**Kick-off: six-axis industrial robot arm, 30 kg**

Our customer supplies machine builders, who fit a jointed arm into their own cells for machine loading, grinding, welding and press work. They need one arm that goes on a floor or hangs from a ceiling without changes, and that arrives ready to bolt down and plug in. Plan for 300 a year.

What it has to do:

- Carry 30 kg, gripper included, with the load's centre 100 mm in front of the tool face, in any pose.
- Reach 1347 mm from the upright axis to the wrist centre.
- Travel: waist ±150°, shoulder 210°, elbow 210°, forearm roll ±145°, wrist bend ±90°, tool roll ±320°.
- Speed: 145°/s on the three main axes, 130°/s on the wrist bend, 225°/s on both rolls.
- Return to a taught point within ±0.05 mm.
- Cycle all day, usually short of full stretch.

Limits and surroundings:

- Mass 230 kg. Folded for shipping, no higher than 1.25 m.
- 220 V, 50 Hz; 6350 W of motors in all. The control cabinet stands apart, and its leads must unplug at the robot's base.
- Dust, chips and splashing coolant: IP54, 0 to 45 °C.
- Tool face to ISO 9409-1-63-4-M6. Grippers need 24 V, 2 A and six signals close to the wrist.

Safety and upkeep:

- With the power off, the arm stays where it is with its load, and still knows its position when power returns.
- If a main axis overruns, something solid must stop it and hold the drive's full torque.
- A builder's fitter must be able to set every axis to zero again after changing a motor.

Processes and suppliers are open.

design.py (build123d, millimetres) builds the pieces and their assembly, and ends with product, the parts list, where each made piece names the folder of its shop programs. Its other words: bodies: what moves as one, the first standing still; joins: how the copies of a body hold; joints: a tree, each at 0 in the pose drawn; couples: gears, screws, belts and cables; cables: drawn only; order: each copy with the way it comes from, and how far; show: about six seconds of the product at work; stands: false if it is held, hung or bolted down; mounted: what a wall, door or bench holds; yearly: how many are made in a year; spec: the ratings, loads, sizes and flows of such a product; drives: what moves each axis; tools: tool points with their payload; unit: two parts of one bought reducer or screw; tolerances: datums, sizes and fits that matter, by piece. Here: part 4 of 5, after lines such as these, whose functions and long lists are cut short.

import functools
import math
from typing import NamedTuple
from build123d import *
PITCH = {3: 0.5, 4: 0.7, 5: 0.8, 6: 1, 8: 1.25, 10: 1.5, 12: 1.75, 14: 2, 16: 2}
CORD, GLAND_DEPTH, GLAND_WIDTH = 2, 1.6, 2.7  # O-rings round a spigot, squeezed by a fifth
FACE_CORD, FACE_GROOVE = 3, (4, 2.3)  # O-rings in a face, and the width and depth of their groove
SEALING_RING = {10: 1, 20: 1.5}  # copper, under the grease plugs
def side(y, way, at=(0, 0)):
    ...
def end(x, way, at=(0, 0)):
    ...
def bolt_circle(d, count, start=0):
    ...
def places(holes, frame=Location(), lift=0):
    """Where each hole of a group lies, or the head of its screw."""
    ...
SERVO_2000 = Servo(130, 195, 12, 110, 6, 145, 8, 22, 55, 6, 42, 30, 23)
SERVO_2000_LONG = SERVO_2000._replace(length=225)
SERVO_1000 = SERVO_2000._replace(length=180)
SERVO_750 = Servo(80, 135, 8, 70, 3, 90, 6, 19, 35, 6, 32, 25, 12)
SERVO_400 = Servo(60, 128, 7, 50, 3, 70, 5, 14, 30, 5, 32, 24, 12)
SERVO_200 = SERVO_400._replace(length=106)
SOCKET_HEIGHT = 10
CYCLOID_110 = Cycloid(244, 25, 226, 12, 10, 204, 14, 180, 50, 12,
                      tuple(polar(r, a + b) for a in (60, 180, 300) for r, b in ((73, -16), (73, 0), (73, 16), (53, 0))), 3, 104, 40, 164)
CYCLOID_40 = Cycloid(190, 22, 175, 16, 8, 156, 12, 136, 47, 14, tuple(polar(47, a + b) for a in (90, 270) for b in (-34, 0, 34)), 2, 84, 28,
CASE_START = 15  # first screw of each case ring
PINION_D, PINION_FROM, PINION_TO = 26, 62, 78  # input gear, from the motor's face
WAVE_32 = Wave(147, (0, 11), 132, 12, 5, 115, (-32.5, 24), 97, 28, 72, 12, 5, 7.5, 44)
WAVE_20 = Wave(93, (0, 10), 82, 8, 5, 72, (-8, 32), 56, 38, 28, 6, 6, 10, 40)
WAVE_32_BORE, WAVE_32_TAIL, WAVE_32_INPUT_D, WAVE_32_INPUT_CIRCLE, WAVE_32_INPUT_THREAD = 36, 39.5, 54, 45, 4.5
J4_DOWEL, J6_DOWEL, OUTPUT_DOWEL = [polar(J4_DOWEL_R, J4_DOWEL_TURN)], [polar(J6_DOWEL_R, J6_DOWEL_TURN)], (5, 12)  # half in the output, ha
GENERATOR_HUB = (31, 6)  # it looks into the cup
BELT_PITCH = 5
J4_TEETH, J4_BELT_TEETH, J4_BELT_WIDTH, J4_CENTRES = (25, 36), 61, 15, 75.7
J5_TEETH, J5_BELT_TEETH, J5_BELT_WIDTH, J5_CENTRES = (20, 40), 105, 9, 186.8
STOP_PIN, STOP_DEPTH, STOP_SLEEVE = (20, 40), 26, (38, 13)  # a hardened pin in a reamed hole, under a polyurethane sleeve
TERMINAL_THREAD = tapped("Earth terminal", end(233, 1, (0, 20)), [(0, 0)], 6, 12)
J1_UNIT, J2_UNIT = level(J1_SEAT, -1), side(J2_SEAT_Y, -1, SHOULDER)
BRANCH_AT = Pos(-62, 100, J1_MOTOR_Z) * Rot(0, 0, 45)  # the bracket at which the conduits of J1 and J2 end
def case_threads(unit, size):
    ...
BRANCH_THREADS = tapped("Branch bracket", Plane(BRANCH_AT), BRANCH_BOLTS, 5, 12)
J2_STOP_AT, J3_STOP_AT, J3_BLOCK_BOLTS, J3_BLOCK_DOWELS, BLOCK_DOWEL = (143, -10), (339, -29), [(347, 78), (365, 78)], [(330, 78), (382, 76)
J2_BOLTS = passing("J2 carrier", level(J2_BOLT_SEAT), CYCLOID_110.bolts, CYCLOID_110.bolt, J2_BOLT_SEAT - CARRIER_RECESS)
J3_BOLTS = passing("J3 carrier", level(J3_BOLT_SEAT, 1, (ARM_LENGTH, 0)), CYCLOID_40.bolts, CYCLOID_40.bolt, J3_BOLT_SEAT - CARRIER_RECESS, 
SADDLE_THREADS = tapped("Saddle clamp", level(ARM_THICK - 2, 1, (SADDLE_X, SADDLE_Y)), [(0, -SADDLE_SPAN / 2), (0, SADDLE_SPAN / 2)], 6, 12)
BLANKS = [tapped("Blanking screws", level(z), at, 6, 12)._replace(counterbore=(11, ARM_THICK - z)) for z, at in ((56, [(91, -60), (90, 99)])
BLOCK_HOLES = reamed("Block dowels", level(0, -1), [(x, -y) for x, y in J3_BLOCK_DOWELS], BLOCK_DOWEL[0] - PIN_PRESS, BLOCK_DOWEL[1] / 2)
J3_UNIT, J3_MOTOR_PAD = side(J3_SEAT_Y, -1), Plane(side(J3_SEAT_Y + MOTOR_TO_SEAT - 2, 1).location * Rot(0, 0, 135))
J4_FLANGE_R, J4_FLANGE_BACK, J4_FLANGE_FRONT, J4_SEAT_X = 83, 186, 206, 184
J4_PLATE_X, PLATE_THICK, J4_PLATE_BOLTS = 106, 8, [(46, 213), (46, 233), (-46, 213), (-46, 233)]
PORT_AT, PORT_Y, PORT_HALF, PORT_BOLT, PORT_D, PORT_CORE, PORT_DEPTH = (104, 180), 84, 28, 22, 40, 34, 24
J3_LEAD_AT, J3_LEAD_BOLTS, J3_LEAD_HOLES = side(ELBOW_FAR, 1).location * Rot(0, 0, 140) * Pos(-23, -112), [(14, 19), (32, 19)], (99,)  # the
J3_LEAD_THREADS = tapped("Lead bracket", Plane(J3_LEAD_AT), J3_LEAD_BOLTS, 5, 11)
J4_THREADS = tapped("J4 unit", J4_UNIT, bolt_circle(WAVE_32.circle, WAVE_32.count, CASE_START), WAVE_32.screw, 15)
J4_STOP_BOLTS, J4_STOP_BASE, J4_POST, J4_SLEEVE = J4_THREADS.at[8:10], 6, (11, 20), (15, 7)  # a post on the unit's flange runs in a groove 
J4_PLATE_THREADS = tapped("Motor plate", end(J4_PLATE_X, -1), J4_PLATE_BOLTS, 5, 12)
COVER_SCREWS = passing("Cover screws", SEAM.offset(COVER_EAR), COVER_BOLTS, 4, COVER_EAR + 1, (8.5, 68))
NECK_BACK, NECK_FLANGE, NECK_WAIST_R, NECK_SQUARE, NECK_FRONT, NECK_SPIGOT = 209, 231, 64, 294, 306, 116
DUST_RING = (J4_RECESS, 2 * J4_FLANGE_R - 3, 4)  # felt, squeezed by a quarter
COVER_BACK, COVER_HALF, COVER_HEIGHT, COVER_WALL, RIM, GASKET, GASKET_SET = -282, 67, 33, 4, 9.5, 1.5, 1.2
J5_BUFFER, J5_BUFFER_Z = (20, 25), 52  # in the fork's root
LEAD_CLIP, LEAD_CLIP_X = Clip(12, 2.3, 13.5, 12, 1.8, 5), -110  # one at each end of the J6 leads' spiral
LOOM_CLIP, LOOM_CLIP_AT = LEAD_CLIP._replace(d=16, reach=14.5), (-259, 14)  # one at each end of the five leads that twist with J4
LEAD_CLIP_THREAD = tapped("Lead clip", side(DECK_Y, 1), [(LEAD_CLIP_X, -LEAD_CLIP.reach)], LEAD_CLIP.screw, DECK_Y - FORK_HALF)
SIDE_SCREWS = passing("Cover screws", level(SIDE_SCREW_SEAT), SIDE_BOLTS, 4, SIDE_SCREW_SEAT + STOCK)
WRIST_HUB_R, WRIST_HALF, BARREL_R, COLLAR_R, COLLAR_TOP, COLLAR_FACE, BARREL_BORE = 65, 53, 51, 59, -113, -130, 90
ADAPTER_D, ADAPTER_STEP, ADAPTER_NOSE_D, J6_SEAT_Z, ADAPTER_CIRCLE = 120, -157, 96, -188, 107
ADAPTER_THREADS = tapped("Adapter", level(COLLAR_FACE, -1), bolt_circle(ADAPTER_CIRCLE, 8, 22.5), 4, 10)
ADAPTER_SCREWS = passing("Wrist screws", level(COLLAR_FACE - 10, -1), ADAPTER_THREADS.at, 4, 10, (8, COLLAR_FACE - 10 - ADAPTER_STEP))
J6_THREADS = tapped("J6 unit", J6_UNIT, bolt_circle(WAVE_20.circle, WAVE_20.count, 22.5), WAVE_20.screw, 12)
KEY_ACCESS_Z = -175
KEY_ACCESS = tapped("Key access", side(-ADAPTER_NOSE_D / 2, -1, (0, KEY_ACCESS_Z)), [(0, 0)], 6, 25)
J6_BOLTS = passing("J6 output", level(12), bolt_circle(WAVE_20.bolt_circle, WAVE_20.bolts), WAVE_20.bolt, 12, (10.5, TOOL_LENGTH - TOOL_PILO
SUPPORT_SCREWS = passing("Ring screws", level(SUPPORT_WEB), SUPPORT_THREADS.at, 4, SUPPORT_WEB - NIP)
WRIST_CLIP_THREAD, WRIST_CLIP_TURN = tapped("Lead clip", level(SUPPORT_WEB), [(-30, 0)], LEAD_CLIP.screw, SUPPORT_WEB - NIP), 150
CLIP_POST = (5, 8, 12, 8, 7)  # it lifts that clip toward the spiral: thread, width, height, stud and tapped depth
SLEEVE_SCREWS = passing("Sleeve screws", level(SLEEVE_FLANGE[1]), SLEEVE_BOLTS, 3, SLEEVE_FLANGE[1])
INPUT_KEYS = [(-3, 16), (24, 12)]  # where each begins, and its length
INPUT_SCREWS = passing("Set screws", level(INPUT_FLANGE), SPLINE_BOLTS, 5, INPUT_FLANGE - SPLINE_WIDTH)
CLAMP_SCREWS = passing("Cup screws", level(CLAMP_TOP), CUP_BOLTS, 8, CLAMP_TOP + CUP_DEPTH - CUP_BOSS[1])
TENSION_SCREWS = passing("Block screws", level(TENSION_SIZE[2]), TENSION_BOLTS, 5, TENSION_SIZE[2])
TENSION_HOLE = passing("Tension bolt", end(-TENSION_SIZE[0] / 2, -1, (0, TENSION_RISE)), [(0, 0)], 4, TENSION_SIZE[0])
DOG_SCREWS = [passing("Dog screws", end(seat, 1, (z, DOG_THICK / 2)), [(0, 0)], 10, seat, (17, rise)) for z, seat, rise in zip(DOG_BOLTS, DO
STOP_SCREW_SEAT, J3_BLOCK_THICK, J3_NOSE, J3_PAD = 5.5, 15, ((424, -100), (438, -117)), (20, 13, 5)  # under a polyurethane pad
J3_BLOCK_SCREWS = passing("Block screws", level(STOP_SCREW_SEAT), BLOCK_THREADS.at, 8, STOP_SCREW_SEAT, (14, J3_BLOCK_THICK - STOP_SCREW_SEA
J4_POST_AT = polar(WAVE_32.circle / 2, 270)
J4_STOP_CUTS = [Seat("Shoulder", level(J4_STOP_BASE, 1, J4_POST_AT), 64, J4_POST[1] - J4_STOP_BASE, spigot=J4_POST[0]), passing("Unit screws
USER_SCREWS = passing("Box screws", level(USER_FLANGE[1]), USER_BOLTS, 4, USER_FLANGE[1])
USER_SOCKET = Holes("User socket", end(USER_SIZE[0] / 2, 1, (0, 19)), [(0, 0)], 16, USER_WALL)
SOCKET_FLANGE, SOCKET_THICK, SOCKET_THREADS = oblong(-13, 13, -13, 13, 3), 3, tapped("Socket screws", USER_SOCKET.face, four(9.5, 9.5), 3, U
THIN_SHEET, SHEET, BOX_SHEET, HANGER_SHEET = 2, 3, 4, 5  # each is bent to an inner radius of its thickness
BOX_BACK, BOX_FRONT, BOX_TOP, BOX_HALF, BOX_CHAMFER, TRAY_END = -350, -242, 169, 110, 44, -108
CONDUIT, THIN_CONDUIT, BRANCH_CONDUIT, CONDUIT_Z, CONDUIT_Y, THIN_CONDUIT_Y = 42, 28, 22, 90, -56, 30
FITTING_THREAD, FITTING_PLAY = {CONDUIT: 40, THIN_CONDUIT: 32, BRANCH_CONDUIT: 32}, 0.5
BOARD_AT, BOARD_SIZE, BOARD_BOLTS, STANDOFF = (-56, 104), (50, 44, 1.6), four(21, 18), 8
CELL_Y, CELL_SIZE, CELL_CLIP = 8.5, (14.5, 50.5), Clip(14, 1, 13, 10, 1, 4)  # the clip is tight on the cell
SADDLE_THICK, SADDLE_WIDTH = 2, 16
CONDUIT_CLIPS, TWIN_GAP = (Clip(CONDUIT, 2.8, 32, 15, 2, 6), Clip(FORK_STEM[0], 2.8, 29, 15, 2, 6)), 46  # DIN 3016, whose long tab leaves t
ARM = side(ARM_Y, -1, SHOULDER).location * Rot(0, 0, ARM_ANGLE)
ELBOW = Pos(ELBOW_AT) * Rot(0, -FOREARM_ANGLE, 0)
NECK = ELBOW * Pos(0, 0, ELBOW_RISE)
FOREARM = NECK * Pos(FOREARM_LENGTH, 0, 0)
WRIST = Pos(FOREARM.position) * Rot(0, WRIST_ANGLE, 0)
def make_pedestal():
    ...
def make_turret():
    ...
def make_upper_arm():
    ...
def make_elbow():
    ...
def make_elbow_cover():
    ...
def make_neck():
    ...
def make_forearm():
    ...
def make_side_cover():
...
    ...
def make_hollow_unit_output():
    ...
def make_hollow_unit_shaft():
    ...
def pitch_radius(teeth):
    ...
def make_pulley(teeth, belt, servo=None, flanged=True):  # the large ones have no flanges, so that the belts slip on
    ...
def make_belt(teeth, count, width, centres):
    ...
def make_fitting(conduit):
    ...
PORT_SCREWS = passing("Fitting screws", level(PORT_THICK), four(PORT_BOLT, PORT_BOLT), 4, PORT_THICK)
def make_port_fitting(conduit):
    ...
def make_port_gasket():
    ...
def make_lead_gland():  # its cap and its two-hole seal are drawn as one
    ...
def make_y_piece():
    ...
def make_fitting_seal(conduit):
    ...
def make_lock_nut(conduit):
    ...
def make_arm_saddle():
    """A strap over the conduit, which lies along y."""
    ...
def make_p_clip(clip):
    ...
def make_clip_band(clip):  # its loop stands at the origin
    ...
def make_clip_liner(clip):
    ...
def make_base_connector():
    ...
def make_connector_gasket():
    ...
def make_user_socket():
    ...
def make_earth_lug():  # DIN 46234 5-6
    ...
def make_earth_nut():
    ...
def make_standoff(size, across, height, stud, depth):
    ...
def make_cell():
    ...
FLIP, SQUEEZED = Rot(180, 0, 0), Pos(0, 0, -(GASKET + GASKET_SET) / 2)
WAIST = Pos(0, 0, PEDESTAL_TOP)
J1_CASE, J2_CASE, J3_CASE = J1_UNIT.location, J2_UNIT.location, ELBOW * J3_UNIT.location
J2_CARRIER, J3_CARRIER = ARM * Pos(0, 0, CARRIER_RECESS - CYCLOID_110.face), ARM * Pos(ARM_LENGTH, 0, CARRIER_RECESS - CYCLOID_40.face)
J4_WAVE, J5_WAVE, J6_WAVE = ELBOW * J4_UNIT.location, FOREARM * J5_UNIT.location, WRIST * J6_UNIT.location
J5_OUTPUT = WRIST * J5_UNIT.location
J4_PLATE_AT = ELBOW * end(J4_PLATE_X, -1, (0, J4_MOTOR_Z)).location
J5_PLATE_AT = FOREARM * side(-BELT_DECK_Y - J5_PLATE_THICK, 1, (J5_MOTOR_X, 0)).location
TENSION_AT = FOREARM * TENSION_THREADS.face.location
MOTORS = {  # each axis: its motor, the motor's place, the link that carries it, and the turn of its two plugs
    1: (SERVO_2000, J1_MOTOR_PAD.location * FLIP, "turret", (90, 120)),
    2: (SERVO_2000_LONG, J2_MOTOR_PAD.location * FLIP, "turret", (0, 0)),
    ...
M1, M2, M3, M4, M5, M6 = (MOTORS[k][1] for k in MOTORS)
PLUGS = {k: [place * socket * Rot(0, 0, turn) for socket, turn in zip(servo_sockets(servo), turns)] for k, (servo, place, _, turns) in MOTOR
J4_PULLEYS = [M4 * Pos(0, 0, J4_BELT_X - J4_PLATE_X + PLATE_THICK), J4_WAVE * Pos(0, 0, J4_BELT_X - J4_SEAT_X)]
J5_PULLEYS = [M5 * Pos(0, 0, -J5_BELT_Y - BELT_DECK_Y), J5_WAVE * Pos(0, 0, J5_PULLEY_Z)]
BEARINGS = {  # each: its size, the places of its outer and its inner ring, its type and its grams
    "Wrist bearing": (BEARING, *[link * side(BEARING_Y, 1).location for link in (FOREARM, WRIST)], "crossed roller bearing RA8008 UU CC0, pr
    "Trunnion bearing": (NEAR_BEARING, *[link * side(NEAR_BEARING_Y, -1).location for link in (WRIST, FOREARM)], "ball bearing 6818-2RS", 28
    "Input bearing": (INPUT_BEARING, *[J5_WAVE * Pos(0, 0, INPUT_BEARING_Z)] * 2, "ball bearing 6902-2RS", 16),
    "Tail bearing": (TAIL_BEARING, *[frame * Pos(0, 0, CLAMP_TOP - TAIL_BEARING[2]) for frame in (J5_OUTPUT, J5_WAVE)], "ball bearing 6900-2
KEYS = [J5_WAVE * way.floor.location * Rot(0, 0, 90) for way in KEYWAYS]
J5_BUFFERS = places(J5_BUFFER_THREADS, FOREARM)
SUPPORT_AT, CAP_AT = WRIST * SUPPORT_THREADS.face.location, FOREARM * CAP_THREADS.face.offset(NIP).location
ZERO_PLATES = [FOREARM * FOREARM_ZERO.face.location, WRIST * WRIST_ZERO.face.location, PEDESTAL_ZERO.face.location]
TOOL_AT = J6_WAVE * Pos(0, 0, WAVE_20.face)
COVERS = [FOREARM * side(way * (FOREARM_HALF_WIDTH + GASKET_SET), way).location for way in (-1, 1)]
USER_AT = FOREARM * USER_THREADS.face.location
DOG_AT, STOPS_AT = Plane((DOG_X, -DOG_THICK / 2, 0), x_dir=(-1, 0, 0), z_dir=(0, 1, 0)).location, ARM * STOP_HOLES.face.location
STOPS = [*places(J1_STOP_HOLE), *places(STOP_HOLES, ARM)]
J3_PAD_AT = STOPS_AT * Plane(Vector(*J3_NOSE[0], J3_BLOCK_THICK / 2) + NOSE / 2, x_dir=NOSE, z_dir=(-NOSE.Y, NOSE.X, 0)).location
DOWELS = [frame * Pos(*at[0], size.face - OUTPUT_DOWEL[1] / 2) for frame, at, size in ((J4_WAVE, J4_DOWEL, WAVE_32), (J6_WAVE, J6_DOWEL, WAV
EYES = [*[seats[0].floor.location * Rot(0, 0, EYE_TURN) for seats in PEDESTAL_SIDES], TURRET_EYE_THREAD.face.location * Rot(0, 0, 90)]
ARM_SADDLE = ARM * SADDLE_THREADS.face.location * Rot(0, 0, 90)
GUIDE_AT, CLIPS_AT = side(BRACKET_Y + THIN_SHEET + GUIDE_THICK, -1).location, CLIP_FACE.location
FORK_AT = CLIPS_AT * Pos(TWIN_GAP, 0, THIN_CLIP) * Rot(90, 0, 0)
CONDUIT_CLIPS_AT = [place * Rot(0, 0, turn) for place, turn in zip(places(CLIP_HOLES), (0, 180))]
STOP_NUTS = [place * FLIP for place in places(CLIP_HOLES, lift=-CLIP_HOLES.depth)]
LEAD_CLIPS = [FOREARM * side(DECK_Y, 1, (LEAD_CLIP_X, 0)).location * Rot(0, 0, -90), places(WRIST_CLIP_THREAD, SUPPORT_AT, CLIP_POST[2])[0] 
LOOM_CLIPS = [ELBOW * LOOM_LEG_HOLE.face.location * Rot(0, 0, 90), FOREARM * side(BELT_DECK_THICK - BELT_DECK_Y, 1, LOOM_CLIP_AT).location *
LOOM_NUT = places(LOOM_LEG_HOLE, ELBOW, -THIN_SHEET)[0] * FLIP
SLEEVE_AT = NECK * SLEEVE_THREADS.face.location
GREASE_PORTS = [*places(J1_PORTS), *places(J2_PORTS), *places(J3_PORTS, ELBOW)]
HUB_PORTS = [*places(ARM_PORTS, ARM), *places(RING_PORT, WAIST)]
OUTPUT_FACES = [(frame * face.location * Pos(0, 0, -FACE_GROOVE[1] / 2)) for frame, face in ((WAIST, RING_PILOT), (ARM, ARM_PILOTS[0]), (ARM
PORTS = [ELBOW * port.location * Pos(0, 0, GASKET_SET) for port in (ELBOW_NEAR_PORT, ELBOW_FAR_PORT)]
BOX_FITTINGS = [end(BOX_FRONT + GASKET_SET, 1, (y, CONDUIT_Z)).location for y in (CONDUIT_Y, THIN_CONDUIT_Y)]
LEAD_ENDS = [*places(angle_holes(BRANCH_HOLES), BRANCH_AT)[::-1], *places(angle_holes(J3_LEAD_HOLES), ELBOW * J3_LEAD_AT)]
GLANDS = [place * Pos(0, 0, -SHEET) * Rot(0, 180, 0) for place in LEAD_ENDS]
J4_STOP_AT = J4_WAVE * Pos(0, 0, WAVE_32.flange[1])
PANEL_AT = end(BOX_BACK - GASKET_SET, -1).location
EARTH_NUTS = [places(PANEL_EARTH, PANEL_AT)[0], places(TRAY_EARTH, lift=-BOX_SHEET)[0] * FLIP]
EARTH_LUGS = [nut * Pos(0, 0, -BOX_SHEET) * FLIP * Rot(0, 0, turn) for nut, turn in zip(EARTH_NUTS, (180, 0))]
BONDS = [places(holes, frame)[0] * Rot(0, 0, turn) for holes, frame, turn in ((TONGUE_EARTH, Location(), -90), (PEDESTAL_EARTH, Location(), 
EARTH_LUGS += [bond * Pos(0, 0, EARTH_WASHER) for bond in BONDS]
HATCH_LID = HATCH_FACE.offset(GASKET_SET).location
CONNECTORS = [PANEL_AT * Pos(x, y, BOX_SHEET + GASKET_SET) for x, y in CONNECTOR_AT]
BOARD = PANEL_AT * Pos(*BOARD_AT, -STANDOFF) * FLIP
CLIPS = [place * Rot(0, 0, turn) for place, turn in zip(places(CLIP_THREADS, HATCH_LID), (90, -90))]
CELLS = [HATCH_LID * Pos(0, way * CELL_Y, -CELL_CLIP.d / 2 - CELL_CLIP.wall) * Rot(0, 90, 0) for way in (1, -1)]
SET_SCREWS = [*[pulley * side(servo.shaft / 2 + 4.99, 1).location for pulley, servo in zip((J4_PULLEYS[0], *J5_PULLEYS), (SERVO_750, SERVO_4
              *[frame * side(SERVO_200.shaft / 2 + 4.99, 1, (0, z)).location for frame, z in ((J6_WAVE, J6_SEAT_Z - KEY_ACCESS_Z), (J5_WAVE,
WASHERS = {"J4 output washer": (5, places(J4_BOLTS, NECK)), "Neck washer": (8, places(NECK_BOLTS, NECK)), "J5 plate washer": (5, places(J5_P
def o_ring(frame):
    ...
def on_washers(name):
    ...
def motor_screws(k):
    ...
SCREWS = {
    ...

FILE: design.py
    "Connector screw": (4, 10, "base", places(CONNECTOR_THREADS, PANEL_AT, 4 + GASKET_SET)),
    "Board screw": (3, 6, "base", places(BOARD_SCREWS, BOARD)),
    "Clip screw": (4, 5, "base", places(CLIP_THREADS, HATCH_LID, CELL_CLIP.foot)),
    "Bracket screw": (5, 12, "base", places(BRACKET_SCREWS)),
    "Pedestal zero screw": (4, 8, "base", places(ZERO_SCREWS, ZERO_PLATES[2])),
    "J1 case screw": (10, 40, "turret", places(case_threads(J1_UNIT, CYCLOID_110), lift=CYCLOID_110.flange)),
    "J2 case screw": (10, 40, "turret", places(case_threads(J2_UNIT, CYCLOID_110), lift=CYCLOID_110.flange)),
    "J1 motor screw": (8, 25, "turret", motor_screws(1)),
    "J2 motor screw": (8, 25, "turret", motor_screws(2)),
    "Upper dog screw": (10, 20, "turret", places(DOG_SCREWS[0], DOG_AT)),
    "Dog screw": (10, 35, "turret", places(DOG_SCREWS[1], DOG_AT)),
    "Branch bracket screw": (5, 12, "turret", places(BRANCH_THREADS, lift=SHEET)),
    "Hanger earth screw": (5, 8, "turret", [EARTH_LUGS[4] * Pos(0, 0, 1)]),
    "Hanger screw": (6, 16, "turret", places(HANGER_SCREWS)),
    "Conduit clip screw": (6, 16, "turret", places(CLIP_HOLES, lift=CONDUIT_CLIPS[0].foot)),
    "J1 gear screw": (6, 40, "J1 rotor", [M1 * Pos(0, 0, PINION_TO)]),
    "J2 gear screw": (6, 40, "J2 rotor", [M2 * Pos(0, 0, PINION_TO)]),
    "J3 gear screw": (6, 40, "J3 rotor", [M3 * Pos(0, 0, PINION_TO)]),
    "J2 carrier screw": (12, 35, "upper arm", places(J2_BOLTS, ARM)),
    "J3 carrier screw": (14, 35, "upper arm", places(J3_BOLTS, ARM)),
    "Arm stop screw": (8, 20, "upper arm", places(J3_BLOCK_SCREWS, STOPS_AT)),
    "Arm earth screw": (5, 8, "upper arm", [EARTH_LUGS[5] * Pos(0, 0, 1)]),
    "Blanking screw": (6, 10, "upper arm", [place for holes in BLANKS for place in places(holes, ARM)]),
    "Arm saddle screw": (6, 12, "upper arm", places(SADDLE_THREADS, ARM, SADDLE_THICK)),
    "J3 case screw": (8, 40, "elbow", places(case_threads(J3_UNIT, CYCLOID_40), ELBOW, CYCLOID_40.flange)),
    "J3 motor screw": (8, 25, "elbow", motor_screws(3)),
    "J4 unit screw": (5, 25, "elbow", [J4_STOP_AT * Pos(at) for at in J4_THREADS.at if at not in J4_STOP_BOLTS]),
    "J4 stop screw": (5, 30, "elbow", places(J4_STOP_CUTS[1], J4_STOP_AT)),
    "Lead bracket screw": (5, 12, "elbow", places(J3_LEAD_THREADS, ELBOW, SHEET)),
    "J4 motor screw": (6, 16, "elbow", motor_screws(4)),
    "J4 plate screw": (5, 16, "elbow", places(J4_PLATE_THREADS, ELBOW, PLATE_THICK)[2:]),
    "Loom bracket screw": (5, 20, "elbow", places(LOOM_FOOT_HOLES, ELBOW)),
    "Elbow clip screw": (5, 12, "elbow", places(LOOM_LEG_HOLE, ELBOW, LOOM_CLIP.foot)),
    "Elbow cover screw": (4, 16, "elbow", places(COVER_SCREWS, ELBOW)),
    "Near port screw": (4, 12, "elbow", places(PORT_SCREWS, PORTS[0])),
    "Far port screw": (4, 12, "elbow", places(PORT_SCREWS, PORTS[1])),
    "J4 pulley screw": (4, 35, "J4 input", [J4_PULLEYS[1] * Pos(x, y, -J4_BELT_WIDTH / 2 - 2.5) * FLIP for x, y in bolt_circle(WAVE_32_INPUT_CIRCLE, 6)]),
    "J4 output screw": (5, 20, "forearm", on_washers("J4 output washer")),
    "Sleeve screw": (3, 8, "forearm", places(SLEEVE_SCREWS, SLEEVE_AT)),
    "Lead clip screw": (5, 12, "forearm", places(LEAD_CLIP_THREAD, FOREARM, LEAD_CLIP.foot)),
    "Loom clip screw": (5, 12, "forearm", [LOOM_CLIPS[1] * Pos(LOOM_CLIP.reach, 0, LOOM_CLIP.foot)]),
    "Bearing cap screw": (3, 10, "forearm", places(CAP_SCREWS, CAP_AT)),
    "Neck screw": (8, 30, "forearm", on_washers("Neck washer")),
    "J5 unit screw": (5, 30, "forearm", places(INPUT_SCREWS, J5_WAVE)),
    "J5 motor screw": (5, 16, "forearm", motor_screws(5)),
    "J5 plate screw": (5, 25, "forearm", on_washers("J5 plate washer")),
    "Tension block screw": (5, 25, "forearm", places(TENSION_SCREWS, TENSION_AT)),
    "Tension bolt": (4, 30, "forearm", places(TENSION_HOLE, TENSION_AT)),
    "Near cover screw": (4, 25, "forearm", places(SIDE_SCREWS, COVERS[0])),
    "Far cover screw": (4, 25, "forearm", places(SIDE_SCREWS, COVERS[1])),
    "User box screw": (4, 12, "forearm", places(USER_SCREWS, USER_AT)),
    "Zero plate screw": (4, 8, "forearm", places(ZERO_SCREWS, ZERO_PLATES[0])),
    "User socket screw": (3, 8, "forearm", places(SOCKET_THREADS, USER_AT, SOCKET_THICK)),
    "Wrist zero screw": (4, 8, "wrist", places(ZERO_SCREWS, ZERO_PLATES[1])),
    "Wrist clip screw": (5, 8, "wrist", places(WRIST_CLIP_THREAD, SUPPORT_AT, CLIP_POST[2] + LEAD_CLIP.foot)),
    "J5 output screw": (8, 25, "wrist", places(CLAMP_SCREWS, J5_OUTPUT)),
    "Support ring screw": (4, 20, "wrist", places(SUPPORT_SCREWS, SUPPORT_AT)),
    "Adapter screw": (4, 16, "wrist", places(ADAPTER_SCREWS, WRIST)),
    "J6 motor screw": (5, 16, "wrist", motor_screws(6)),
    "J6 unit screw": (5, 20, "wrist", places(J6_THREADS, WRIST, WAVE_20.flange[1])),
    "Tool flange screw": (6, 20, "flange", places(J6_BOLTS, TOOL_AT))}


def screws(name):
    size, length, _, heads = SCREWS[name]
    return [head * make_screw(size, length) for head in heads]


def washers(name):
    size, seats = WASHERS[name]
    return [seat * make_washer(size) for seat in seats]


def outer_ring(name):
    return BEARINGS[name][1] * make_bearing_outer(BEARINGS[name][0])


def inner_ring(name):
    return BEARINGS[name][2] * make_bearing_inner(BEARINGS[name][0])


if __name__ == "__main__":
    side_cover, gasket, eye_bolt = make_side_cover(), make_cover_gasket(), make_eye_bolt()
    connector, standoff, cell = make_base_connector(), make_standoff(3, 5.5, STANDOFF, 4, 6), make_cell()
    zero_plate = make_zero_plate()
    assembly = Compound(children=[
        Location() * make_pedestal(),  # Pedestal-1
        WAIST * make_waist_ring(),  # Waist ring-1
        *[place * eye_bolt for place in EYES],  # Eye bolt
        places(TERMINAL_THREAD)[0] * make_screw(6, 10),  # Earth terminal-1
        *[place * Pos(0, 0, -STOP_DEPTH) * make_dowel(*STOP_PIN) for place in STOPS],  # Stop pin
        *[place * make_stop_sleeve() for place in STOPS],  # Stop sleeve
        Location() * make_box_tray(),  # Box tray-1
        end(BOX_BACK + BOX_SHEET, -1).location * make_box_frame(),  # Box frame-1
        PANEL_AT * SQUEEZED * make_panel_gasket(),  # Panel gasket-1
        Location() * make_box_hood(),  # Box hood-1
        PANEL_AT * make_connector_panel(),  # Connector panel-1
        *[place * make_earth_nut() for place in EARTH_NUTS],  # Earth nut
        *[place * make_earth_washer() for place in BONDS],  # Earth washer
        *[place * make_earth_lug() for place in EARTH_LUGS],  # Earth lug
        *[place * connector for place in CONNECTORS],  # Base connector
        *[place * SQUEEZED * make_connector_gasket() for place in CONNECTORS],  # Connector gasket
        *[place * standoff for place in places(STANDOFF_THREADS, PANEL_AT)],  # Standoff
        BOARD * make_battery_board(),  # Battery board-1
        HATCH_LID * make_battery_hatch(),  # Battery hatch-1
        HATCH_LID * SQUEEZED * make_hatch_gasket(),  # Hatch gasket-1
        *[place * cell for place in CELLS],  # Encoder cell
        *[place * make_p_clip(CELL_CLIP) for place in CLIPS],  # Cell clip
        BOX_FITTINGS[0] * make_fitting(CONDUIT),  # Large fitting-1
        *[place * make_fitting(THIN_CONDUIT) for place in (BOX_FITTINGS[1], LEAD_ENDS[2])],  # Small fitting
        *[place * make_fitting(BRANCH_CONDUIT) for place in LEAD_ENDS[:2]],  # Branch fitting
        *[place * make_lead_gland() for place in GLANDS],  # Lead gland
        BOX_FITTINGS[0] * SQUEEZED * make_fitting_seal(CONDUIT),  # Large fitting seal-1
        BOX_FITTINGS[1] * SQUEEZED * make_fitting_seal(THIN_CONDUIT),  # Small fitting seal-1
        BOX_FITTINGS[0] * Pos(0, 0, -THIN_SHEET - GASKET_SET) * FLIP * make_lock_nut(CONDUIT),  # Large lock nut-1

        BOX_FITTINGS[1] * Pos(0, 0, -THIN_SHEET - GASKET_SET) * FLIP * make_lock_nut(THIN_CONDUIT),  # Small lock nut-1
        FORK_AT * make_y_piece(),  # Y-piece-1
        BRANCH_AT * make_branch_bracket(),  # Branch bracket-1
        Location() * make_conduit_bracket(),  # Conduit bracket-1
        GUIDE_AT * make_conduit_guide(),  # Conduit guide-1
        *[place * make_stop_nut(6) for place in STOP_NUTS],  # Stop nut
        CONDUIT_CLIPS_AT[0] * make_p_clip(CONDUIT_CLIPS[0]),  # Large conduit clip-1
        CONDUIT_CLIPS_AT[1] * make_p_clip(CONDUIT_CLIPS[1]),  # Small conduit clip-1
        Location() * make_turret(),  # Turret-1
        DOG_AT * make_stop_dog(),  # Stop dog-1
        Location() * make_conduit_hanger(),  # Conduit hanger-1
        *[place * make_cycloid_case(CYCLOID_110) for place in (J1_CASE, J2_CASE)],  # Large reducer case
        *[place * make_cycloid_carrier(CYCLOID_110) for place in (J1_CASE, J2_CARRIER)],  # Large reducer carrier
        *[place * make_input_gear() for place in (M1, M2)],  # Large reducer input gear
        *[o_ring(place) * make_o_ring(CYCLOID_110.body) for place in (J1_CASE, J2_CASE)],  # Large reducer O-ring
        *[o_ring(place * FLIP) * make_o_ring(SERVO_2000.pilot) for place in (M1, M2, M3)],  # Motor O-ring
        *[place * Pos(0, 0, SEALING_RING[10]) * make_grease_plug(10, 8, 14, 3) for place in GREASE_PORTS],  # Grease plug
        *[place * make_sealing_ring(10) for place in GREASE_PORTS],  # Grease plug ring
        M1 * make_stator(SERVO_2000),  # Main motor stator-1
        M1 * make_rotor(SERVO_2000),  # Main motor rotor-1
        M1 * make_brake(SERVO_2000),  # Main motor brake-1
        M1 * make_encoder(SERVO_2000),  # Main motor encoder-1
        M2 * make_stator(SERVO_2000_LONG),  # J2 motor stator-1
        M2 * make_rotor(SERVO_2000_LONG),  # J2 motor rotor-1
        M2 * make_brake(SERVO_2000_LONG),  # J2 motor brake-1
        M2 * make_encoder(SERVO_2000_LONG),  # J2 motor encoder-1
        *[place * make_plug(SERVO_2000.plug) for k in (1, 2, 3) for place in PLUGS[k]],  # Large plug
        *[place * make_plug(SERVO_750.plug) for k in (4, 5, 6) for place in PLUGS[k]],  # Small plug
        ARM * make_upper_arm(),  # Upper arm-1
        *[place * Pos(0, 0, SEALING_RING[20]) * make_grease_plug(20, 14, 25, 4) for place in HUB_PORTS],  # Hub plug
        *[place * make_sealing_ring(20) for place in HUB_PORTS],  # Hub plug ring
        *[place * make_o_ring(CYCLOID_110.o_ring, FACE_CORD) for place in OUTPUT_FACES[:2]],  # Large output O-ring
        OUTPUT_FACES[2] * make_o_ring(CYCLOID_40.o_ring, FACE_CORD),  # J3 output O-ring-1
        STOPS_AT * make_j3_stop_block(),  # J3 stop block-1
        J3_PAD_AT * make_j3_pad(),  # J3 stop pad-1
        *[place * make_dowel(*BLOCK_DOWEL) for place in places(BLOCK_HOLES, ARM, -BLOCK_HOLES.depth)],  # Block dowel
        ARM_SADDLE * make_arm_saddle(),  # Arm saddle-1
        ELBOW * make_elbow(),  # Elbow housing-1
        ELBOW * make_elbow_cover(),  # Elbow cover-1
        PORTS[0] * make_port_fitting(CONDUIT),  # Large port fitting-1
        PORTS[1] * make_port_fitting(THIN_CONDUIT),  # Small port fitting-1
        *[place * SQUEEZED * make_port_gasket() for place in PORTS],  # Port gasket
        ELBOW * J3_LEAD_AT * make_j3_lead_bracket(),  # J3 lead bracket-1
        J3_CASE * make_cycloid_case(CYCLOID_40),  # J3 reducer case-1
        J3_CARRIER * make_cycloid_carrier(CYCLOID_40),  # J3 reducer carrier-1
        M3 * make_input_gear(),  # J3 reducer input gear-1
        o_ring(J3_CASE) * make_o_ring(CYCLOID_40.body),  # J3 reducer O-ring-1
        M3 * make_stator(SERVO_1000),  # J3 motor stator-1
        M3 * make_rotor(SERVO_1000),  # J3 motor rotor-1
        M3 * make_brake(SERVO_1000),  # J3 motor brake-1
        M3 * make_encoder(SERVO_1000),  # J3 motor encoder-1
        J4_WAVE * Rot(0, 0, CASE_START) * make_hollow_unit_housing(),  # J4 reducer housing-1
        J4_WAVE * make_hollow_unit_output(),  # J4 reducer output-1
        J4_WAVE * make_hollow_unit_shaft(),  # J4 wave generator-1
        J4_STOP_AT * make_j4_stop_block(),  # J4 stop block-1
        J4_STOP_AT * Pos(*J4_POST_AT, J4_POST[1] - J4_SLEEVE[1]) * make_j4_stop_sleeve(),  # J4 stop sleeve-1
        *[place * make_dowel(*OUTPUT_DOWEL) for place in DOWELS],  # Output dowel
        J4_PLATE_AT * make_j4_motor_plate(),  # J4 motor plate-1
        ELBOW * make_loom_bracket(),  # Loom bracket-1
        *[place * make_clip_band(LOOM_CLIP) for place in LOOM_CLIPS],  # Loom clip band
        *[place * make_clip_liner(LOOM_CLIP) for place in LOOM_CLIPS],  # Loom clip liner
        LOOM_NUT * make_stop_nut(5),  # Loom clip nut-1
        M4 * make_stator(SERVO_750),  # J4 motor stator-1
        M4 * make_rotor(SERVO_750),  # J4 motor rotor-1
        M4 * make_brake(SERVO_750),  # J4 motor brake-1
        M4 * make_encoder(SERVO_750),  # J4 motor encoder-1
        J4_PULLEYS[0] * make_pulley(J4_TEETH[0], J4_BELT_WIDTH, SERVO_750),  # J4 motor pulley-1
        J4_PULLEYS[1] * make_pulley(J4_TEETH[1], J4_BELT_WIDTH, flanged=False),  # J4 input pulley-1
        J4_PULLEYS[0] * make_belt(J4_TEETH, J4_BELT_TEETH, J4_BELT_WIDTH, J4_CENTRES),  # J4 belt-1
        NECK * end((J4_FLANGE_FRONT + NECK_BACK - DUST_RING[2]) / 2, 1).location * make_dust_ring(),  # Dust ring-1
        SLEEVE_AT * make_cable_sleeve(),  # Cable sleeve-1
        NECK * make_neck(),  # Neck-1
        FOREARM * make_forearm(),  # Forearm-1
        *[place * side_cover for place in COVERS],  # Side cover
        *[place * SQUEEZED * gasket for place in COVERS],  # Cover gasket
        *[place * make_clip_band(LEAD_CLIP) for place in LEAD_CLIPS],  # Lead clip band
        *[place * make_clip_liner(LEAD_CLIP) for place in LEAD_CLIPS],  # Lead clip liner
        USER_AT * make_user_box(),  # User box-1
        places(USER_SOCKET, USER_AT)[0] * make_user_socket(),  # User socket-1
        *[place * zero_plate for place in ZERO_PLATES],  # Zero plate
        *[place * make_j5_buffer() for place in J5_BUFFERS],  # J5 buffer
        J5_WAVE * make_j5_trunnion(),  # J5 trunnion-1
        J5_WAVE * make_circular_spline(),  # J5 circular spline-1
        J5_OUTPUT * make_flexspline(),  # J5 flexspline-1
        J5_WAVE * make_cup_generator(),  # J5 wave generator-1
        J5_OUTPUT * make_j5_clamp_ring(),  # J5 clamp ring-1
        J5_WAVE * make_j5_input_cover(),  # J5 input cover-1
        J5_WAVE * make_j5_input_shaft(),  # J5 input shaft-1
        KEYS[0] * make_key(INPUT_KEYS[0][1]),  # Generator key-1
        KEYS[1] * make_key(INPUT_KEYS[1][1]),  # Pulley key-1
        J5_PLATE_AT * make_j5_motor_plate(),  # J5 motor plate-1
        TENSION_AT * make_tension_block(),  # Tension block-1
        M5 * make_stator(SERVO_400),  # J5 motor stator-1
        M5 * make_rotor(SERVO_400),  # J5 motor rotor-1
        M5 * make_brake(SERVO_400),  # J5 motor brake-1
        M5 * make_encoder(SERVO_400),  # J5 motor encoder-1
        J5_PULLEYS[0] * make_pulley(J5_TEETH[0], J5_BELT_WIDTH, SERVO_400),  # J5 motor pulley-1
        J5_PULLEYS[1] * make_pulley(J5_TEETH[1], J5_BELT_WIDTH, SERVO_400, flanged=False),  # J5 input pulley-1
        J5_PULLEYS[0] * Rot(0, 0, 180) * make_belt(J5_TEETH, J5_BELT_TEETH, J5_BELT_WIDTH, J5_CENTRES),  # J5 belt-1
        *[place * make_set_screw(4, 5) for place in SET_SCREWS],  # Hub set screw
        outer_ring("Wrist bearing"),  # Wrist bearing outer ring-1
        inner_ring("Wrist bearing"),  # Wrist bearing inner ring-1
        outer_ring("Trunnion bearing"),  # Trunnion bearing outer ring-1
        inner_ring("Trunnion bearing"),  # Trunnion bearing inner ring-1
        outer_ring("Input bearing"),  # Input bearing outer ring-1
        inner_ring("Input bearing"),  # Input bearing inner ring-1
        outer_ring("Tail bearing"),  # Tail bearing outer ring-1
        inner_ring("Tail bearing"),  # Tail bearing inner ring-1
        CAP_AT * make_bearing_cap(),  # Bearing cap-1
        SUPPORT_AT * make_bearing_spacer(),  # Bearing spacer-1
        places(WRIST_CLIP_THREAD, SUPPORT_AT)[0] * make_standoff(*CLIP_POST),  # Clip post-1
        SUPPORT_AT * make_support_ring(),  # Support ring-1
        WRIST * make_wrist_body(),  # Wrist body-1
        o_ring(WRIST * ADAPTER_THREADS.face.location) * make_o_ring(BARREL_BORE + 4),  # Adapter O-ring-1
        WRIST * make_j6_adapter(),  # J6 adapter-1
        places(KEY_ACCESS, WRIST, -0.5)[0] * make_set_screw(6, 8),  # Access screw-1
        M6 * make_stator(SERVO_200),  # J6 motor stator-1
        M6 * make_rotor(SERVO_200),  # J6 motor rotor-1
        M6 * make_brake(SERVO_200),  # J6 motor brake-1
        M6 * make_encoder(SERVO_200),  # J6 motor encoder-1
        J6_WAVE * make_wave_housing(WAVE_20),  # J6 reducer housing-1
        J6_WAVE * make_wave_output(WAVE_20),  # J6 reducer output-1
        J6_WAVE * make_wave_generator(WAVE_20),  # J6 wave generator-1
        TOOL_AT * make_tool_flange(),  # Tool flange-1
        *washers("J4 output washer"),  # J4 output washer
        *washers("Neck washer"),  # Neck washer
        *washers("J5 plate washer"),  # J5 plate washer
        *screws("Waist ring screw"),  # Waist ring screw
        *screws("J1 carrier screw"),  # J1 carrier screw
        *screws("Tray screw"),  # Tray screw
        *screws("Panel earth screw"),  # Panel earth screw
        *screws("Tray earth screw"),  # Tray earth screw
        *screws("Pedestal earth screw"),  # Pedestal earth screw
        *screws("Hatch screw"),  # Hatch screw
        *screws("Guide screw"),  # Guide screw
        *screws("Panel screw"),  # Panel screw
        *screws("Connector screw"),  # Connector screw
        *screws("Board screw"),  # Board screw
        *screws("Clip screw"),  # Clip screw
        *screws("Bracket screw"),  # Bracket screw
        *screws("J1 case screw"),  # J1 case screw
        *screws("J2 case screw"),  # J2 case screw
        *screws("J1 motor screw"),  # J1 motor screw
        *screws("J2 motor screw"),  # J2 motor screw
        *screws("Upper dog screw"),  # Upper dog screw
        *screws("Dog screw"),  # Dog screw
        *screws("Branch bracket screw"),  # Branch bracket screw
        *screws("Hanger earth screw"),  # Hanger earth screw
        *screws("Hanger screw"),  # Hanger screw
        *screws("Conduit clip screw"),  # Conduit clip screw
        *screws("J1 gear screw"),  # J1 gear screw
        *screws("J2 gear screw"),  # J2 gear screw
        *screws("J3 gear screw"),  # J3 gear screw
        *screws("J2 carrier screw"),  # J2 carrier screw
        *screws("J3 carrier screw"),  # J3 carrier screw
        *screws("Arm stop screw"),  # Arm stop screw
        *screws("Arm earth screw"),  # Arm earth screw
        *screws("Blanking screw"),  # Blanking screw
        *screws("Arm saddle screw"),  # Arm saddle screw
        *screws("J3 case screw"),  # J3 case screw
        *screws("J3 motor screw"),  # J3 motor screw
        *screws("J4 unit screw"),  # J4 unit screw
        *screws("J4 stop screw"),  # J4 stop screw
        *screws("Lead bracket screw"),  # Lead bracket screw
        *screws("J4 motor screw"),  # J4 motor screw
        *screws("J4 plate screw"),  # J4 plate screw
        *screws("Elbow cover screw"),  # Elbow cover screw
        *screws("Near port screw"),  # Near port screw
        *screws("Far port screw"),  # Far port screw
        *screws("J4 pulley screw"),  # J4 pulley screw
        *screws("J4 output screw"),  # J4 output screw
        *screws("Sleeve screw"),  # Sleeve screw
        *screws("Lead clip screw"),  # Lead clip screw
        *screws("Neck screw"),  # Neck screw
        *screws("J5 unit screw"),  # J5 unit screw
        *screws("J5 motor screw"),  # J5 motor screw
        *screws("J5 plate screw"),  # J5 plate screw
        *screws("Tension block screw"),  # Tension block screw
        *screws("Tension bolt"),  # Tension bolt
        *screws("Near cover screw"),  # Near cover screw
        *screws("Far cover screw"),  # Far cover screw
        *screws("User box screw"),  # User box screw
        *screws("Zero plate screw"),  # Zero plate screw
        *screws("J5 output screw"),  # J5 output screw
        *screws("Support ring screw"),  # Support ring screw
        *screws("Adapter screw"),  # Adapter screw
        *screws("J6 motor screw"),  # J6 motor screw
        *screws("J6 unit screw"),  # J6 unit screw
        *screws("Tool flange screw"),  # Tool flange screw
        *screws("Pedestal zero screw"),  # Pedestal zero screw
        *screws("Loom bracket screw"),  # Loom bracket screw
        *screws("Elbow clip screw"),  # Elbow clip screw
        *screws("Loom clip screw"),  # Loom clip screw
        *screws("Bearing cap screw"),  # Bearing cap screw
        *screws("User socket screw"),  # User socket screw
        *screws("Wrist zero screw"),  # Wrist zero screw
        *screws("Wrist clip screw"),  # Wrist clip screw
    ])


# ---- The product's description
def spot(frame, x=0, y=0, z=0):
    return [round(v, 3) for v in (frame * Pos(x, y, z)).position]


def way(frame, x=0, y=0, z=1):
    return [round(v, 6) for v in (frame * Pos(x, y, z)).position - frame.position]


def one(*names):
    return [f"{name}-1" for name in names]


def some(name, *numbers):
    return [f"{name}-{n}" for n in numbers]


def made(material, finish, name):
    return {"folder": name.lower().replace(" ", "_"), "material": material, "finish": finish}


def bought(what, material, finish, grams, threads=()):
    return {"bought": what, "material": material, "finish": finish, "grams": grams, **({"threads": list(threads)} if threads else {})}


def thread(male, d, pitch, frame, start, stop):
    return {"male": male, "d": d, "pitch": pitch, "from": spot(frame, z=start), "to": spot(frame, z=stop)}


def tapped_at(points, size, start, stop):
    return [thread(False, size, PITCH[size], Pos(x, y), start, stop) for x, y in points]


def servo_pieces(prefix, servo, what, grams):
    sockets = [thread(True, servo.plug, 1, socket, 1, SOCKET_HEIGHT) for socket in servo_sockets(servo)]
    on_stator = servo != SERVO_200
    centre = tapped_at([(0, 0)], 6, servo.reach, servo.reach - 20) if servo.square == SERVO_2000.square else ()
    return {f"{prefix} motor stator": bought(what, "electrical steel and copper", "black paint", 0.55 * grams, sockets[:on_stator]),
            f"{prefix} motor rotor": bought(what, "steel", "bright steel", 0.22 * grams, centre),
            f"{prefix} motor brake": bought(what, "steel", "black paint", 0.19 * grams),
            f"{prefix} motor encoder": bought(what, "aluminium", "black paint", 0.04 * grams, sockets[on_stator:])}


def cycloid_pieces(prefix, size, what, grams):
    return {f"{prefix} reducer case": bought(what, "alloy steel", "blackened steel", 0.36 * grams),
            f"{prefix} reducer carrier": bought(what, "alloy steel", "grey steel", 0.64 * grams - 350, tapped_at(size.bolts, size.bolt, size.face, size.face - 24)),
            f"{prefix} reducer input gear": bought(what, "case-hardened steel", "bright steel", 350)}


def wave_pieces(prefix, size, what, grams, threads=()):
    return {f"{prefix} reducer housing": bought(what, "alloy steel", "blackened steel", grams[0]),
            f"{prefix} reducer output": bought(what, "bearing steel", "blackened steel", grams[1], tapped_at(bolt_circle(size.bolt_circle, size.bolts), size.bolt, size.face, size.face - size.thread)),
            f"{prefix} wave generator": bought(what, "alloy steel", "bright steel", grams[2], threads)}


def pulley_piece(teeth, belt, servo, grams):
    return bought(f"timing pulley HTD 5M, {teeth} teeth, {belt} mm belt, bore {servo.shaft}, keyway", "aluminium 6061", "aluminium", grams,
                  [thread(False, 4, 0.7, side(0, 1).location, servo.shaft / 2, pitch_radius(teeth) - 3)])


def fitting_piece(conduit, grams):
    d = FITTING_THREAD[conduit]
    return bought(f"straight conduit fitting M{d}x1.5 for {conduit} mm corrugated conduit", "PA6", "black plastic", grams, [thread(True, d, 1.5, Location(), 0, -12)])


def fitting_pieces(prefix, conduit, grams):
    d = FITTING_THREAD[conduit]
    return {f"{prefix} fitting": fitting_piece(conduit, grams),
            f"{prefix} fitting seal": bought(f"flat sealing ring for an M{d} fitting", "rubber NBR", "black rubber", 1),
            f"{prefix} lock nut": bought(f"hex lock nut M{d}x1.5", "PA6", "black plastic", 5, [thread(False, d, 1.5, Location(), 0, 5)])}


WHITE, BLACK = "#e9e8ec paint", "#111312 paint"
MADE = {  # the foundry delivers the A356 castings solution treated and aged, T6
    "Pedestal": ("cast iron", BLACK), "Waist ring": ("steel C45", "nickel"), "Turret": ("ductile iron", WHITE), "Upper arm": ("ductile iron", WHITE),
    "Elbow housing": ("aluminium A356", WHITE), "Elbow cover": ("aluminium A356", WHITE), "Neck": ("aluminium A356", WHITE), "Forearm": ("aluminium A356", WHITE),
    "Side cover": ("aluminium A356", "#8faed8 paint"), "Wrist body": ("aluminium A356", WHITE), "J6 adapter": ("aluminium 6061-T6", "aluminium"), "Tool flange": ("steel C45", "chrome"),
    "Support ring": ("steel C45", "blackened steel"), "Cable sleeve": ("acetal (POM)", "white plastic"), "J4 motor plate": ("mild steel S235", "zinc steel"),
    "J5 motor plate": ("aluminium 6061-T6", "aluminium"), "Tension block": ("mild steel S235", "zinc steel"), "Stop dog": ("steel C45", "zinc steel"),
    "J3 stop block": ("steel C45", "blackened steel"), "User box": ("aluminium 6061-T6", WHITE), "Box tray": ("mild steel S235", BLACK), "Box hood": ("steel DC01", BLACK),
    "Connector panel": ("mild steel S235", BLACK), "Conduit bracket": ("steel DC01", "zinc steel"), "Conduit hanger": ("mild steel S235", "zinc steel"), "Zero plate": ("steel DC01", "zinc steel"),
    "Cover gasket": ("rubber NBR", "black rubber"), "Battery board": ("FR4", "green"), "Box frame": ("mild steel S235", BLACK),
    "Branch bracket": ("steel DC01", "zinc steel"), "J3 lead bracket": ("steel DC01", "zinc steel"), "Panel gasket": ("rubber NBR", "black rubber"),
    "Conduit guide": ("acetal (POM)", "black plastic"), "Dust ring": ("felt", "black felt"), "J5 trunnion": ("steel C45", "blackened steel"), "J5 input cover": ("aluminium 7075-T6", "aluminium"),
    "J5 clamp ring": ("steel C45", "blackened steel"), "J5 input shaft": ("steel C45", "blackened steel"), "J4 stop block": ("alloy steel 42CrMo4", "blackened steel"),
    "Battery hatch": ("mild steel S235", BLACK), "Hatch gasket": ("rubber NBR", "black rubber"),
    "Bearing cap": ("mild steel S235", "zinc steel"), "Bearing spacer": ("steel C45", "blackened steel"), "Loom bracket": ("steel DC01", "zinc steel")}
SERVO_TEXT = "AC servo motor 220 V {} W, {} N m at {} rpm, {} rpm at most, with shaft seal, 24 V spring brake {} N m and 17-bit absolute encoder"
CUP_TEXT = "strain wave reducer, cup component set 32 with inward hub and boss for M8, 100 to 1, 137 N m"
CLIP_TEXT = "P-clip {} mm, band 12 wide, rubber-lined steel, M5"
PIECES = {
    **{name: made(*entry, name) for name, entry in MADE.items()},
    **{name: {"bought": f"ISO4762 M{size}x{length}", "finish": "zinc steel"} for name, (size, length, _, _) in SCREWS.items()},
    **servo_pieces("Main", SERVO_2000, SERVO_TEXT.format(2000, 9.55, 2000, 3500, 16), 9000),
    **servo_pieces("J2", SERVO_2000_LONG, SERVO_TEXT.format(2000, 12.7, 1500, 3500, 16), 11700),
    **servo_pieces("J3", SERVO_1000, SERVO_TEXT.format(1000, 6.37, 1500, 3500, 8), 8000),
    **servo_pieces("J4", SERVO_750, SERVO_TEXT.format(750, 2.39, 3000, 5000, 3.2), 2900),
    **servo_pieces("J5", SERVO_400, SERVO_TEXT.format(400, 1.27, 3000, 5000, 1.5), 1500),
    **servo_pieces("J6", SERVO_200, SERVO_TEXT.format(200, 0.64, 3000, 5000, 1.5), 1100),
    **cycloid_pieces("Large", CYCLOID_110, "cycloidal reducer 110E, 111 to 1, 1078 N m, with angular contact main bearings, lip seal and input gear", 17400),
    **cycloid_pieces("J3", CYCLOID_40, "cycloidal reducer 40E, 105 to 1, 412 N m, with angular contact main bearings, lip seal and input gear", 9300),
    **wave_pieces("J4", WAVE_32, "strain wave reducer, hollow unit 32 with raised output pilot and dowel hole, 80 to 1, 118 N m, bore 36", (3060, 900, 400),
                  tapped_at(bolt_circle(WAVE_32_INPUT_CIRCLE, 6), 4, -WAVE_32_TAIL, WAVE_32_INPUT_THREAD - WAVE_32_TAIL)),
    "J5 circular spline": bought(CUP_TEXT, "alloy steel", "blackened steel", 445),
    "J5 flexspline": bought(CUP_TEXT, "alloy steel", "bright steel", 178),
    "J5 wave generator": bought(CUP_TEXT, "alloy steel", "bright steel", 267, [thread(False, 4, 0.7, side(0, 1, (0, -GENERATOR_HUB[1] / 2)).location, SERVO_400.shaft / 2, GENERATOR_HUB[0] / 2)]),
    **wave_pieces("J6", WAVE_20, "strain wave reducer, high-torque unit 20, 120 to 1, 52 N m, with crossed roller bearing", (610, 250, 120),
                  [thread(False, 4, 0.7, side(0, 1, (0, J6_SEAT_Z - KEY_ACCESS_Z)).location, SERVO_200.shaft / 2, SERVO_200.shaft / 2 + 5.5)]),
    "J4 motor pulley": pulley_piece(J4_TEETH[0], J4_BELT_WIDTH, SERVO_750, 48),
    "J4 input pulley": bought(f"timing pulley HTD 5M, {J4_TEETH[1]} teeth, {J4_BELT_WIDTH} mm belt, bore {WAVE_32_BORE}, six holes", "aluminium 6061", "aluminium", 88),
    "J5 motor pulley": pulley_piece(J5_TEETH[0], J5_BELT_WIDTH, SERVO_400, 22),
    "J5 input pulley": pulley_piece(J5_TEETH[1], J5_BELT_WIDTH, SERVO_400, 88),
    "J4 belt": bought(f"timing belt HTD 5M, {J4_BELT_WIDTH} wide, endless, {J4_BELT_TEETH * BELT_PITCH} long, {J4_BELT_TEETH} teeth", "rubber CR", "black rubber", 18),
    "J5 belt": bought(f"timing belt HTD 5M, {J5_BELT_WIDTH} wide, endless, {J5_BELT_TEETH * BELT_PITCH} long, {J5_BELT_TEETH} teeth", "rubber CR", "black rubber", 19),
    **{f"{name} {ring} ring": bought("{}, {} x {} x {}".format(kind, *size), "bearing steel", "ground steel", grams / 2)
       for name, (size, _, _, kind, grams) in BEARINGS.items() for ring in ("outer", "inner")},
    **{name: bought(f"parallel key DIN6885 A 5 x 5 x {length}, steel C45", "steel", "bright steel", length / 5) for name, (_, length) in zip(("Generator key", "Pulley key"), INPUT_KEYS)},
    **{name: bought("hardened dowel pin {} m6 x {}, steel, ISO 8734".format(*size), "hardened steel", "ground steel", grams)
       for name, size, grams in (("Stop pin", STOP_PIN, 98), ("Block dowel", BLOCK_DOWEL, 25), ("Output dowel", OUTPUT_DOWEL, 2))},
    **{name: {"bought": f"ISO7089 M{size}", "finish": "zinc steel"} for name, (size, _) in WASHERS.items()},

    **{name: {"bought": f"ORING {bore}x{CORD}", "material": "rubber NBR"} for name, bore in (("Large reducer O-ring", CYCLOID_110.body), ("J3 reducer O-ring", CYCLOID_40.body),
                                                                                         ("Motor O-ring", SERVO_2000.pilot), ("Adapter O-ring", BARREL_BORE + 4))},
    **{name: {"bought": f"ORING {size.o_ring}x{FACE_CORD}", "material": "rubber NBR"} for name, size in (("Large output O-ring", CYCLOID_110), ("J3 output O-ring", CYCLOID_40))},
    "Grease plug": bought("screw plug DIN908 M10x1, steel, hexagon socket 5", "steel", "zinc steel", 7, [thread(True, 10, 1, Location(), 0, -8)]),
    "Hub plug": bought("screw plug DIN908 M20x1.5, steel, hexagon socket 10", "steel", "zinc steel", 44, [thread(True, 20, 1.5, Location(), 0, -14)]),
    "Grease plug ring": bought("flat sealing ring DIN 7603 10 x 14 x 1, copper, for M10", "copper", "copper", 0.6),
    "Hub plug ring": bought("flat sealing ring DIN 7603 20 x 24 x 1.5, copper, for M20", "copper", "copper", 1.8),
    "Eye bolt": bought("eye bolt DIN580 M12, 340 kg, steel C15E, zinc-plated", "steel", "zinc steel", 180, [thread(True, 12, 1.75, Location(), 0, -20.5)]),
    "Stop sleeve": bought(f"polyurethane spring bush {STOP_SLEEVE[0]} x {STOP_PIN[0]} x {STOP_SLEEVE[1]}, 95 Shore A", "TPU", "black rubber", 13),
    "J4 stop sleeve": bought(f"polyurethane bush {J4_SLEEVE[0]} x {J4_POST[0]} x {J4_SLEEVE[1]}, 95 Shore A", "TPU", "black rubber", 0.7),
    "J3 stop pad": bought("polyurethane stop pad {} x {} x {}, 95 Shore A".format(*J3_PAD), "TPU", "black rubber", 2),
    "J5 buffer": bought("rubber stop buffer {} x {}, one stud M6".format(*J5_BUFFER), "rubber NR", "black rubber", 16, [thread(True, 6, 1, Location(), 0, -10)]),
    "Hub set screw": {"bought": "ISO4026 M4x5"},
    "Access screw": {"bought": "ISO4026 M6x8", "finish": "blackened steel"},
    **fitting_pieces("Large", CONDUIT, 45), **fitting_pieces("Small", THIN_CONDUIT, 28),
    "Branch fitting": fitting_piece(BRANCH_CONDUIT, 24),
    **{name: bought(f"flanged conduit fitting, {2 * PORT_HALF} square, for {conduit} mm corrugated conduit, IP66", "PA6", "black plastic", grams)
       for name, conduit, grams in (("Large port fitting", CONDUIT, 42), ("Small port fitting", THIN_CONDUIT, 32))},
    "Port gasket": bought(f"flat gasket for a flanged conduit fitting, {2 * PORT_HALF} square", "rubber NBR", "black rubber", 3),
    "Y-piece": bought(f"Y-piece for corrugated conduit, {THIN_CONDUIT} into 2 x {BRANCH_CONDUIT}, with seals, IP66", "PA6", "black plastic", 45),
    "Lead gland": bought("cable gland with female thread M32x1.5 and a two-hole seal for 9 and 6 mm, IP68", "PA6", "black plastic", 18, [thread(False, FITTING_THREAD[THIN_CONDUIT], 1.5, Location(), 0, 11)]),
    "Stop nut": {"bought": "ISO7040 M6"},
    "Loom clip nut": {"bought": "ISO7040 M5"},
    "Earth terminal": {"bought": "ISO4762 M6x10", "material": "brass", "finish": "brass"},
    **{name: bought(f"pipe clamp DIN 3016-1, {clip.d} x {clip.width}, rubber-lined steel, M{clip.screw}", "steel", "zinc steel", grams)  # band and liner are drawn as one
       for name, clip, grams in (("Large conduit clip", CONDUIT_CLIPS[0], 27), ("Small conduit clip", CONDUIT_CLIPS[1], 20))},
    "Lead clip band": bought(CLIP_TEXT.format(LEAD_CLIP.d), "zinc steel", "zinc steel", 5.9),
    "Lead clip liner": {**bought(CLIP_TEXT.format(LEAD_CLIP.d), "rubber", "black rubber", 1.3), "flexible": True},
    "Loom clip band": bought(CLIP_TEXT.format(LOOM_CLIP.d), "zinc steel", "zinc steel", 6.9),
    "Loom clip liner": {**bought(CLIP_TEXT.format(LOOM_CLIP.d), "rubber", "black rubber", 1.7), "flexible": True},
    "Arm saddle": bought("saddle clamp for 42 mm conduit", "steel", "zinc steel", 36),  # a bead in it keys into the conduit's corrugation
    # Power and encoder plugs of a size have the same shell, but other inserts and keys
    "Large plug": bought("keyed angle plug M23 for servo leads, 30 A 630 V", "zinc", "nickel", 110, [thread(False, SERVO_2000.plug, 1, Location(), 1, SOCKET_HEIGHT)]),
    "Small plug": bought("keyed angle plug M12 for servo leads, 16 A 630 V", "PA6", "black plastic", 14, [thread(False, SERVO_750.plug, 1, Location(), 1, SOCKET_HEIGHT)]),
    "Base connector": bought("heavy-duty latching panel connector, size 16 B, coded crimp insert, 40 poles and earth, 16 A 500 V", "aluminium", "grey paint", 260),
    "Connector gasket": bought("flat gasket for a size 16 B panel housing", "rubber NBR", "black rubber", 3),
    "User socket": bought("circular panel socket, size 16, with sealed square flange, 8 poles, 24 V 2 A", "brass", "nickel", 28),
    "Earth washer": bought("serrated lock washer DIN 6798 A 5.3", "spring steel", "zinc steel", 0.3),
    "Earth nut": bought("self-clinching blind nut M5, closed end, steel", "steel", "zinc steel", 1.6, [thread(False, 5, 0.8, Location(), -0.9, 6)]),
    "Earth lug": bought("ring cable lug DIN 46234 5-6", "copper", "tin", 2),
    "Standoff": bought("hexagon standoff M3 x 8, male and female", "brass", "brass", 1.5, [thread(True, 3, 0.5, Location(), 0, -4), thread(False, 3, 0.5, Location(), STANDOFF, STANDOFF - 6)]),
    "Clip post": bought("hexagon standoff M5 x 12, male and female, steel", "steel", "zinc steel", 4,
                        [thread(True, 5, 0.8, Location(), 0, -CLIP_POST[3]), thread(False, 5, 0.8, Location(), CLIP_POST[2], CLIP_POST[2] - CLIP_POST[4])]),
    "Encoder cell": bought("primary cell ER14505, 3.6 V 2.4 Ah, with leads and plug", "steel", "blue plastic", 19),
    "Cell clip": {**bought(f"P-clip {CELL_CLIP.d}, nylon", "PA6", "white plastic", 1.5), "flexible": True}}


def screws_of(name):
    return some(name, *range(1, len(SCREWS[name][3]) + 1))


def washers_of(name):
    return some(name, *range(1, len(WASHERS[name][1]) + 1))


def rings_of(name):
    return one(f"{name} outer ring", f"{name} inner ring")


def motor_part(k, part):
    return f"Main motor {part}-1" if k == 1 else f"J{k} motor {part}-1"


def motor_case(k):
    return [motor_part(k, part) for part in ("stator", "brake", "encoder")]


def plugs_of(k):
    return some("Large plug", 2 * k - 1, 2 * k) if k < 4 else some("Small plug", 2 * k - 7, 2 * k - 6)


def input_gear(k):
    return f"Large reducer input gear-{k}" if k < 3 else "J3 reducer input gear-1"


BODIES = {
    "base": one("Pedestal"),
    "turret": [*one("Turret", "Stop dog", "Conduit hanger", "Large conduit clip", "Small conduit clip", "Y-piece", "Branch bracket"), *some("Stop nut", 1, 2), *some("Large reducer case", 1, 2),
               *some("Large reducer O-ring", 1, 2), *some("Motor O-ring", 1, 2), *some("Grease plug", 1, 2, 3, 4), *some("Grease plug ring", 1, 2, 3, 4), *some("Branch fitting", 1, 2),
               *some("Lead gland", 1, 2), "Eye bolt-3", "Earth washer-3", "Earth lug-5"],
    "upper arm": [*one("Upper arm", "J3 reducer carrier", "J3 output O-ring", "J3 stop block", "J3 stop pad", "Arm saddle"), "Large reducer carrier-2", "Large output O-ring-2", *some("Hub plug", 1, 2),
                  *some("Hub plug ring", 1, 2), *some("Stop pin", 2, 3), *some("Stop sleeve", 2, 3), *some("Block dowel", 1, 2), "Earth washer-4", "Earth lug-6"],
    "elbow": [*one("Elbow housing", "Elbow cover", "Large port fitting", "Small port fitting", "J3 lead bracket", "J4 stop block", "J4 stop sleeve", "J3 reducer case", "J3 reducer O-ring",
                   "J4 reducer housing", "J4 motor plate", "J4 belt", "Dust ring", "Loom bracket", "Loom clip band", "Loom clip liner", "Loom clip nut"),
              "Motor O-ring-3", "Small fitting-2", "Lead gland-3", *some("Port gasket", 1, 2), *some("Grease plug", 5, 6), *some("Grease plug ring", 5, 6)],
    "forearm": [*one("Neck", "Cable sleeve", "J4 reducer output", "Output dowel", "Forearm", "User box", "User socket", "Zero plate", "J5 trunnion", "J5 circular spline", "J5 input cover", "J5 motor plate",
                     "Tension block", "J5 belt", "Wrist bearing outer ring", "Trunnion bearing inner ring", "Input bearing outer ring", "Lead clip band", "Lead clip liner", "Bearing cap"),
                "Loom clip band-2", "Loom clip liner-2", *some("Side cover", 1, 2), *some("Cover gasket", 1, 2), *some("J5 buffer", 1, 2), *[washer for name in WASHERS for washer in washers_of(name)]],
    "wrist": [*one("Wrist body", "J5 flexspline", "J5 clamp ring", "Support ring", "Wrist bearing inner ring", "Trunnion bearing outer ring", "Tail bearing outer ring", "Bearing spacer", "Clip post", "Adapter O-ring",
                   "J6 adapter", "Access screw", "J6 reducer housing"), "Lead clip band-2", "Lead clip liner-2", "Zero plate-2"],
    "flange": [*one("Tool flange", "J6 reducer output"), "Output dowel-2"],
    **{f"J{k} rotor": [motor_part(k, "rotor"), input_gear(k)] for k in (1, 2, 3)},
    "J4 rotor": one("J4 motor rotor", "J4 motor pulley", "Hub set screw"),
    "J4 input": one("J4 wave generator", "J4 input pulley"),
    "J5 rotor": [*one("J5 motor rotor", "J5 motor pulley"), "Hub set screw-2"],
    "J5 input": [*one("J5 input shaft", "J5 wave generator", "J5 input pulley", "Generator key", "Pulley key", "Input bearing inner ring", "Tail bearing inner ring"), *some("Hub set screw", 3, 5)],
    "J6 rotor": [*one("J6 motor rotor", "J6 wave generator"), "Hub set screw-4"]}
for axis, (_, _, link, _) in MOTORS.items():
    BODIES[link] += motor_case(axis) + plugs_of(axis)
for screw_name, (_, _, link, _) in SCREWS.items():
    BODIES[link] += screws_of(screw_name)


def hinge(name, on, moves, frame, limits=None, sense=1, **more):
    return {"name": name, "type": "hinge", "on": on, "moves": moves, "at": spot(frame), "axis": way(frame, z=sense), **({"range": limits} if limits else {}), **more}


def put(copies, frame, travel, sense=1):
    return {"put": copies, "from": way(frame, z=sense), "travel": travel}


def drive_in(name):
    _, length, _, heads = SCREWS[name]
    return put(screws_of(name), heads[0], length + 2)


def group(name, first, *steps):
    return {"group": name, "steps": [{"put": first}, *steps]}


def motor_unit(k):
    return [*motor_case(k), motor_part(k, "rotor")]
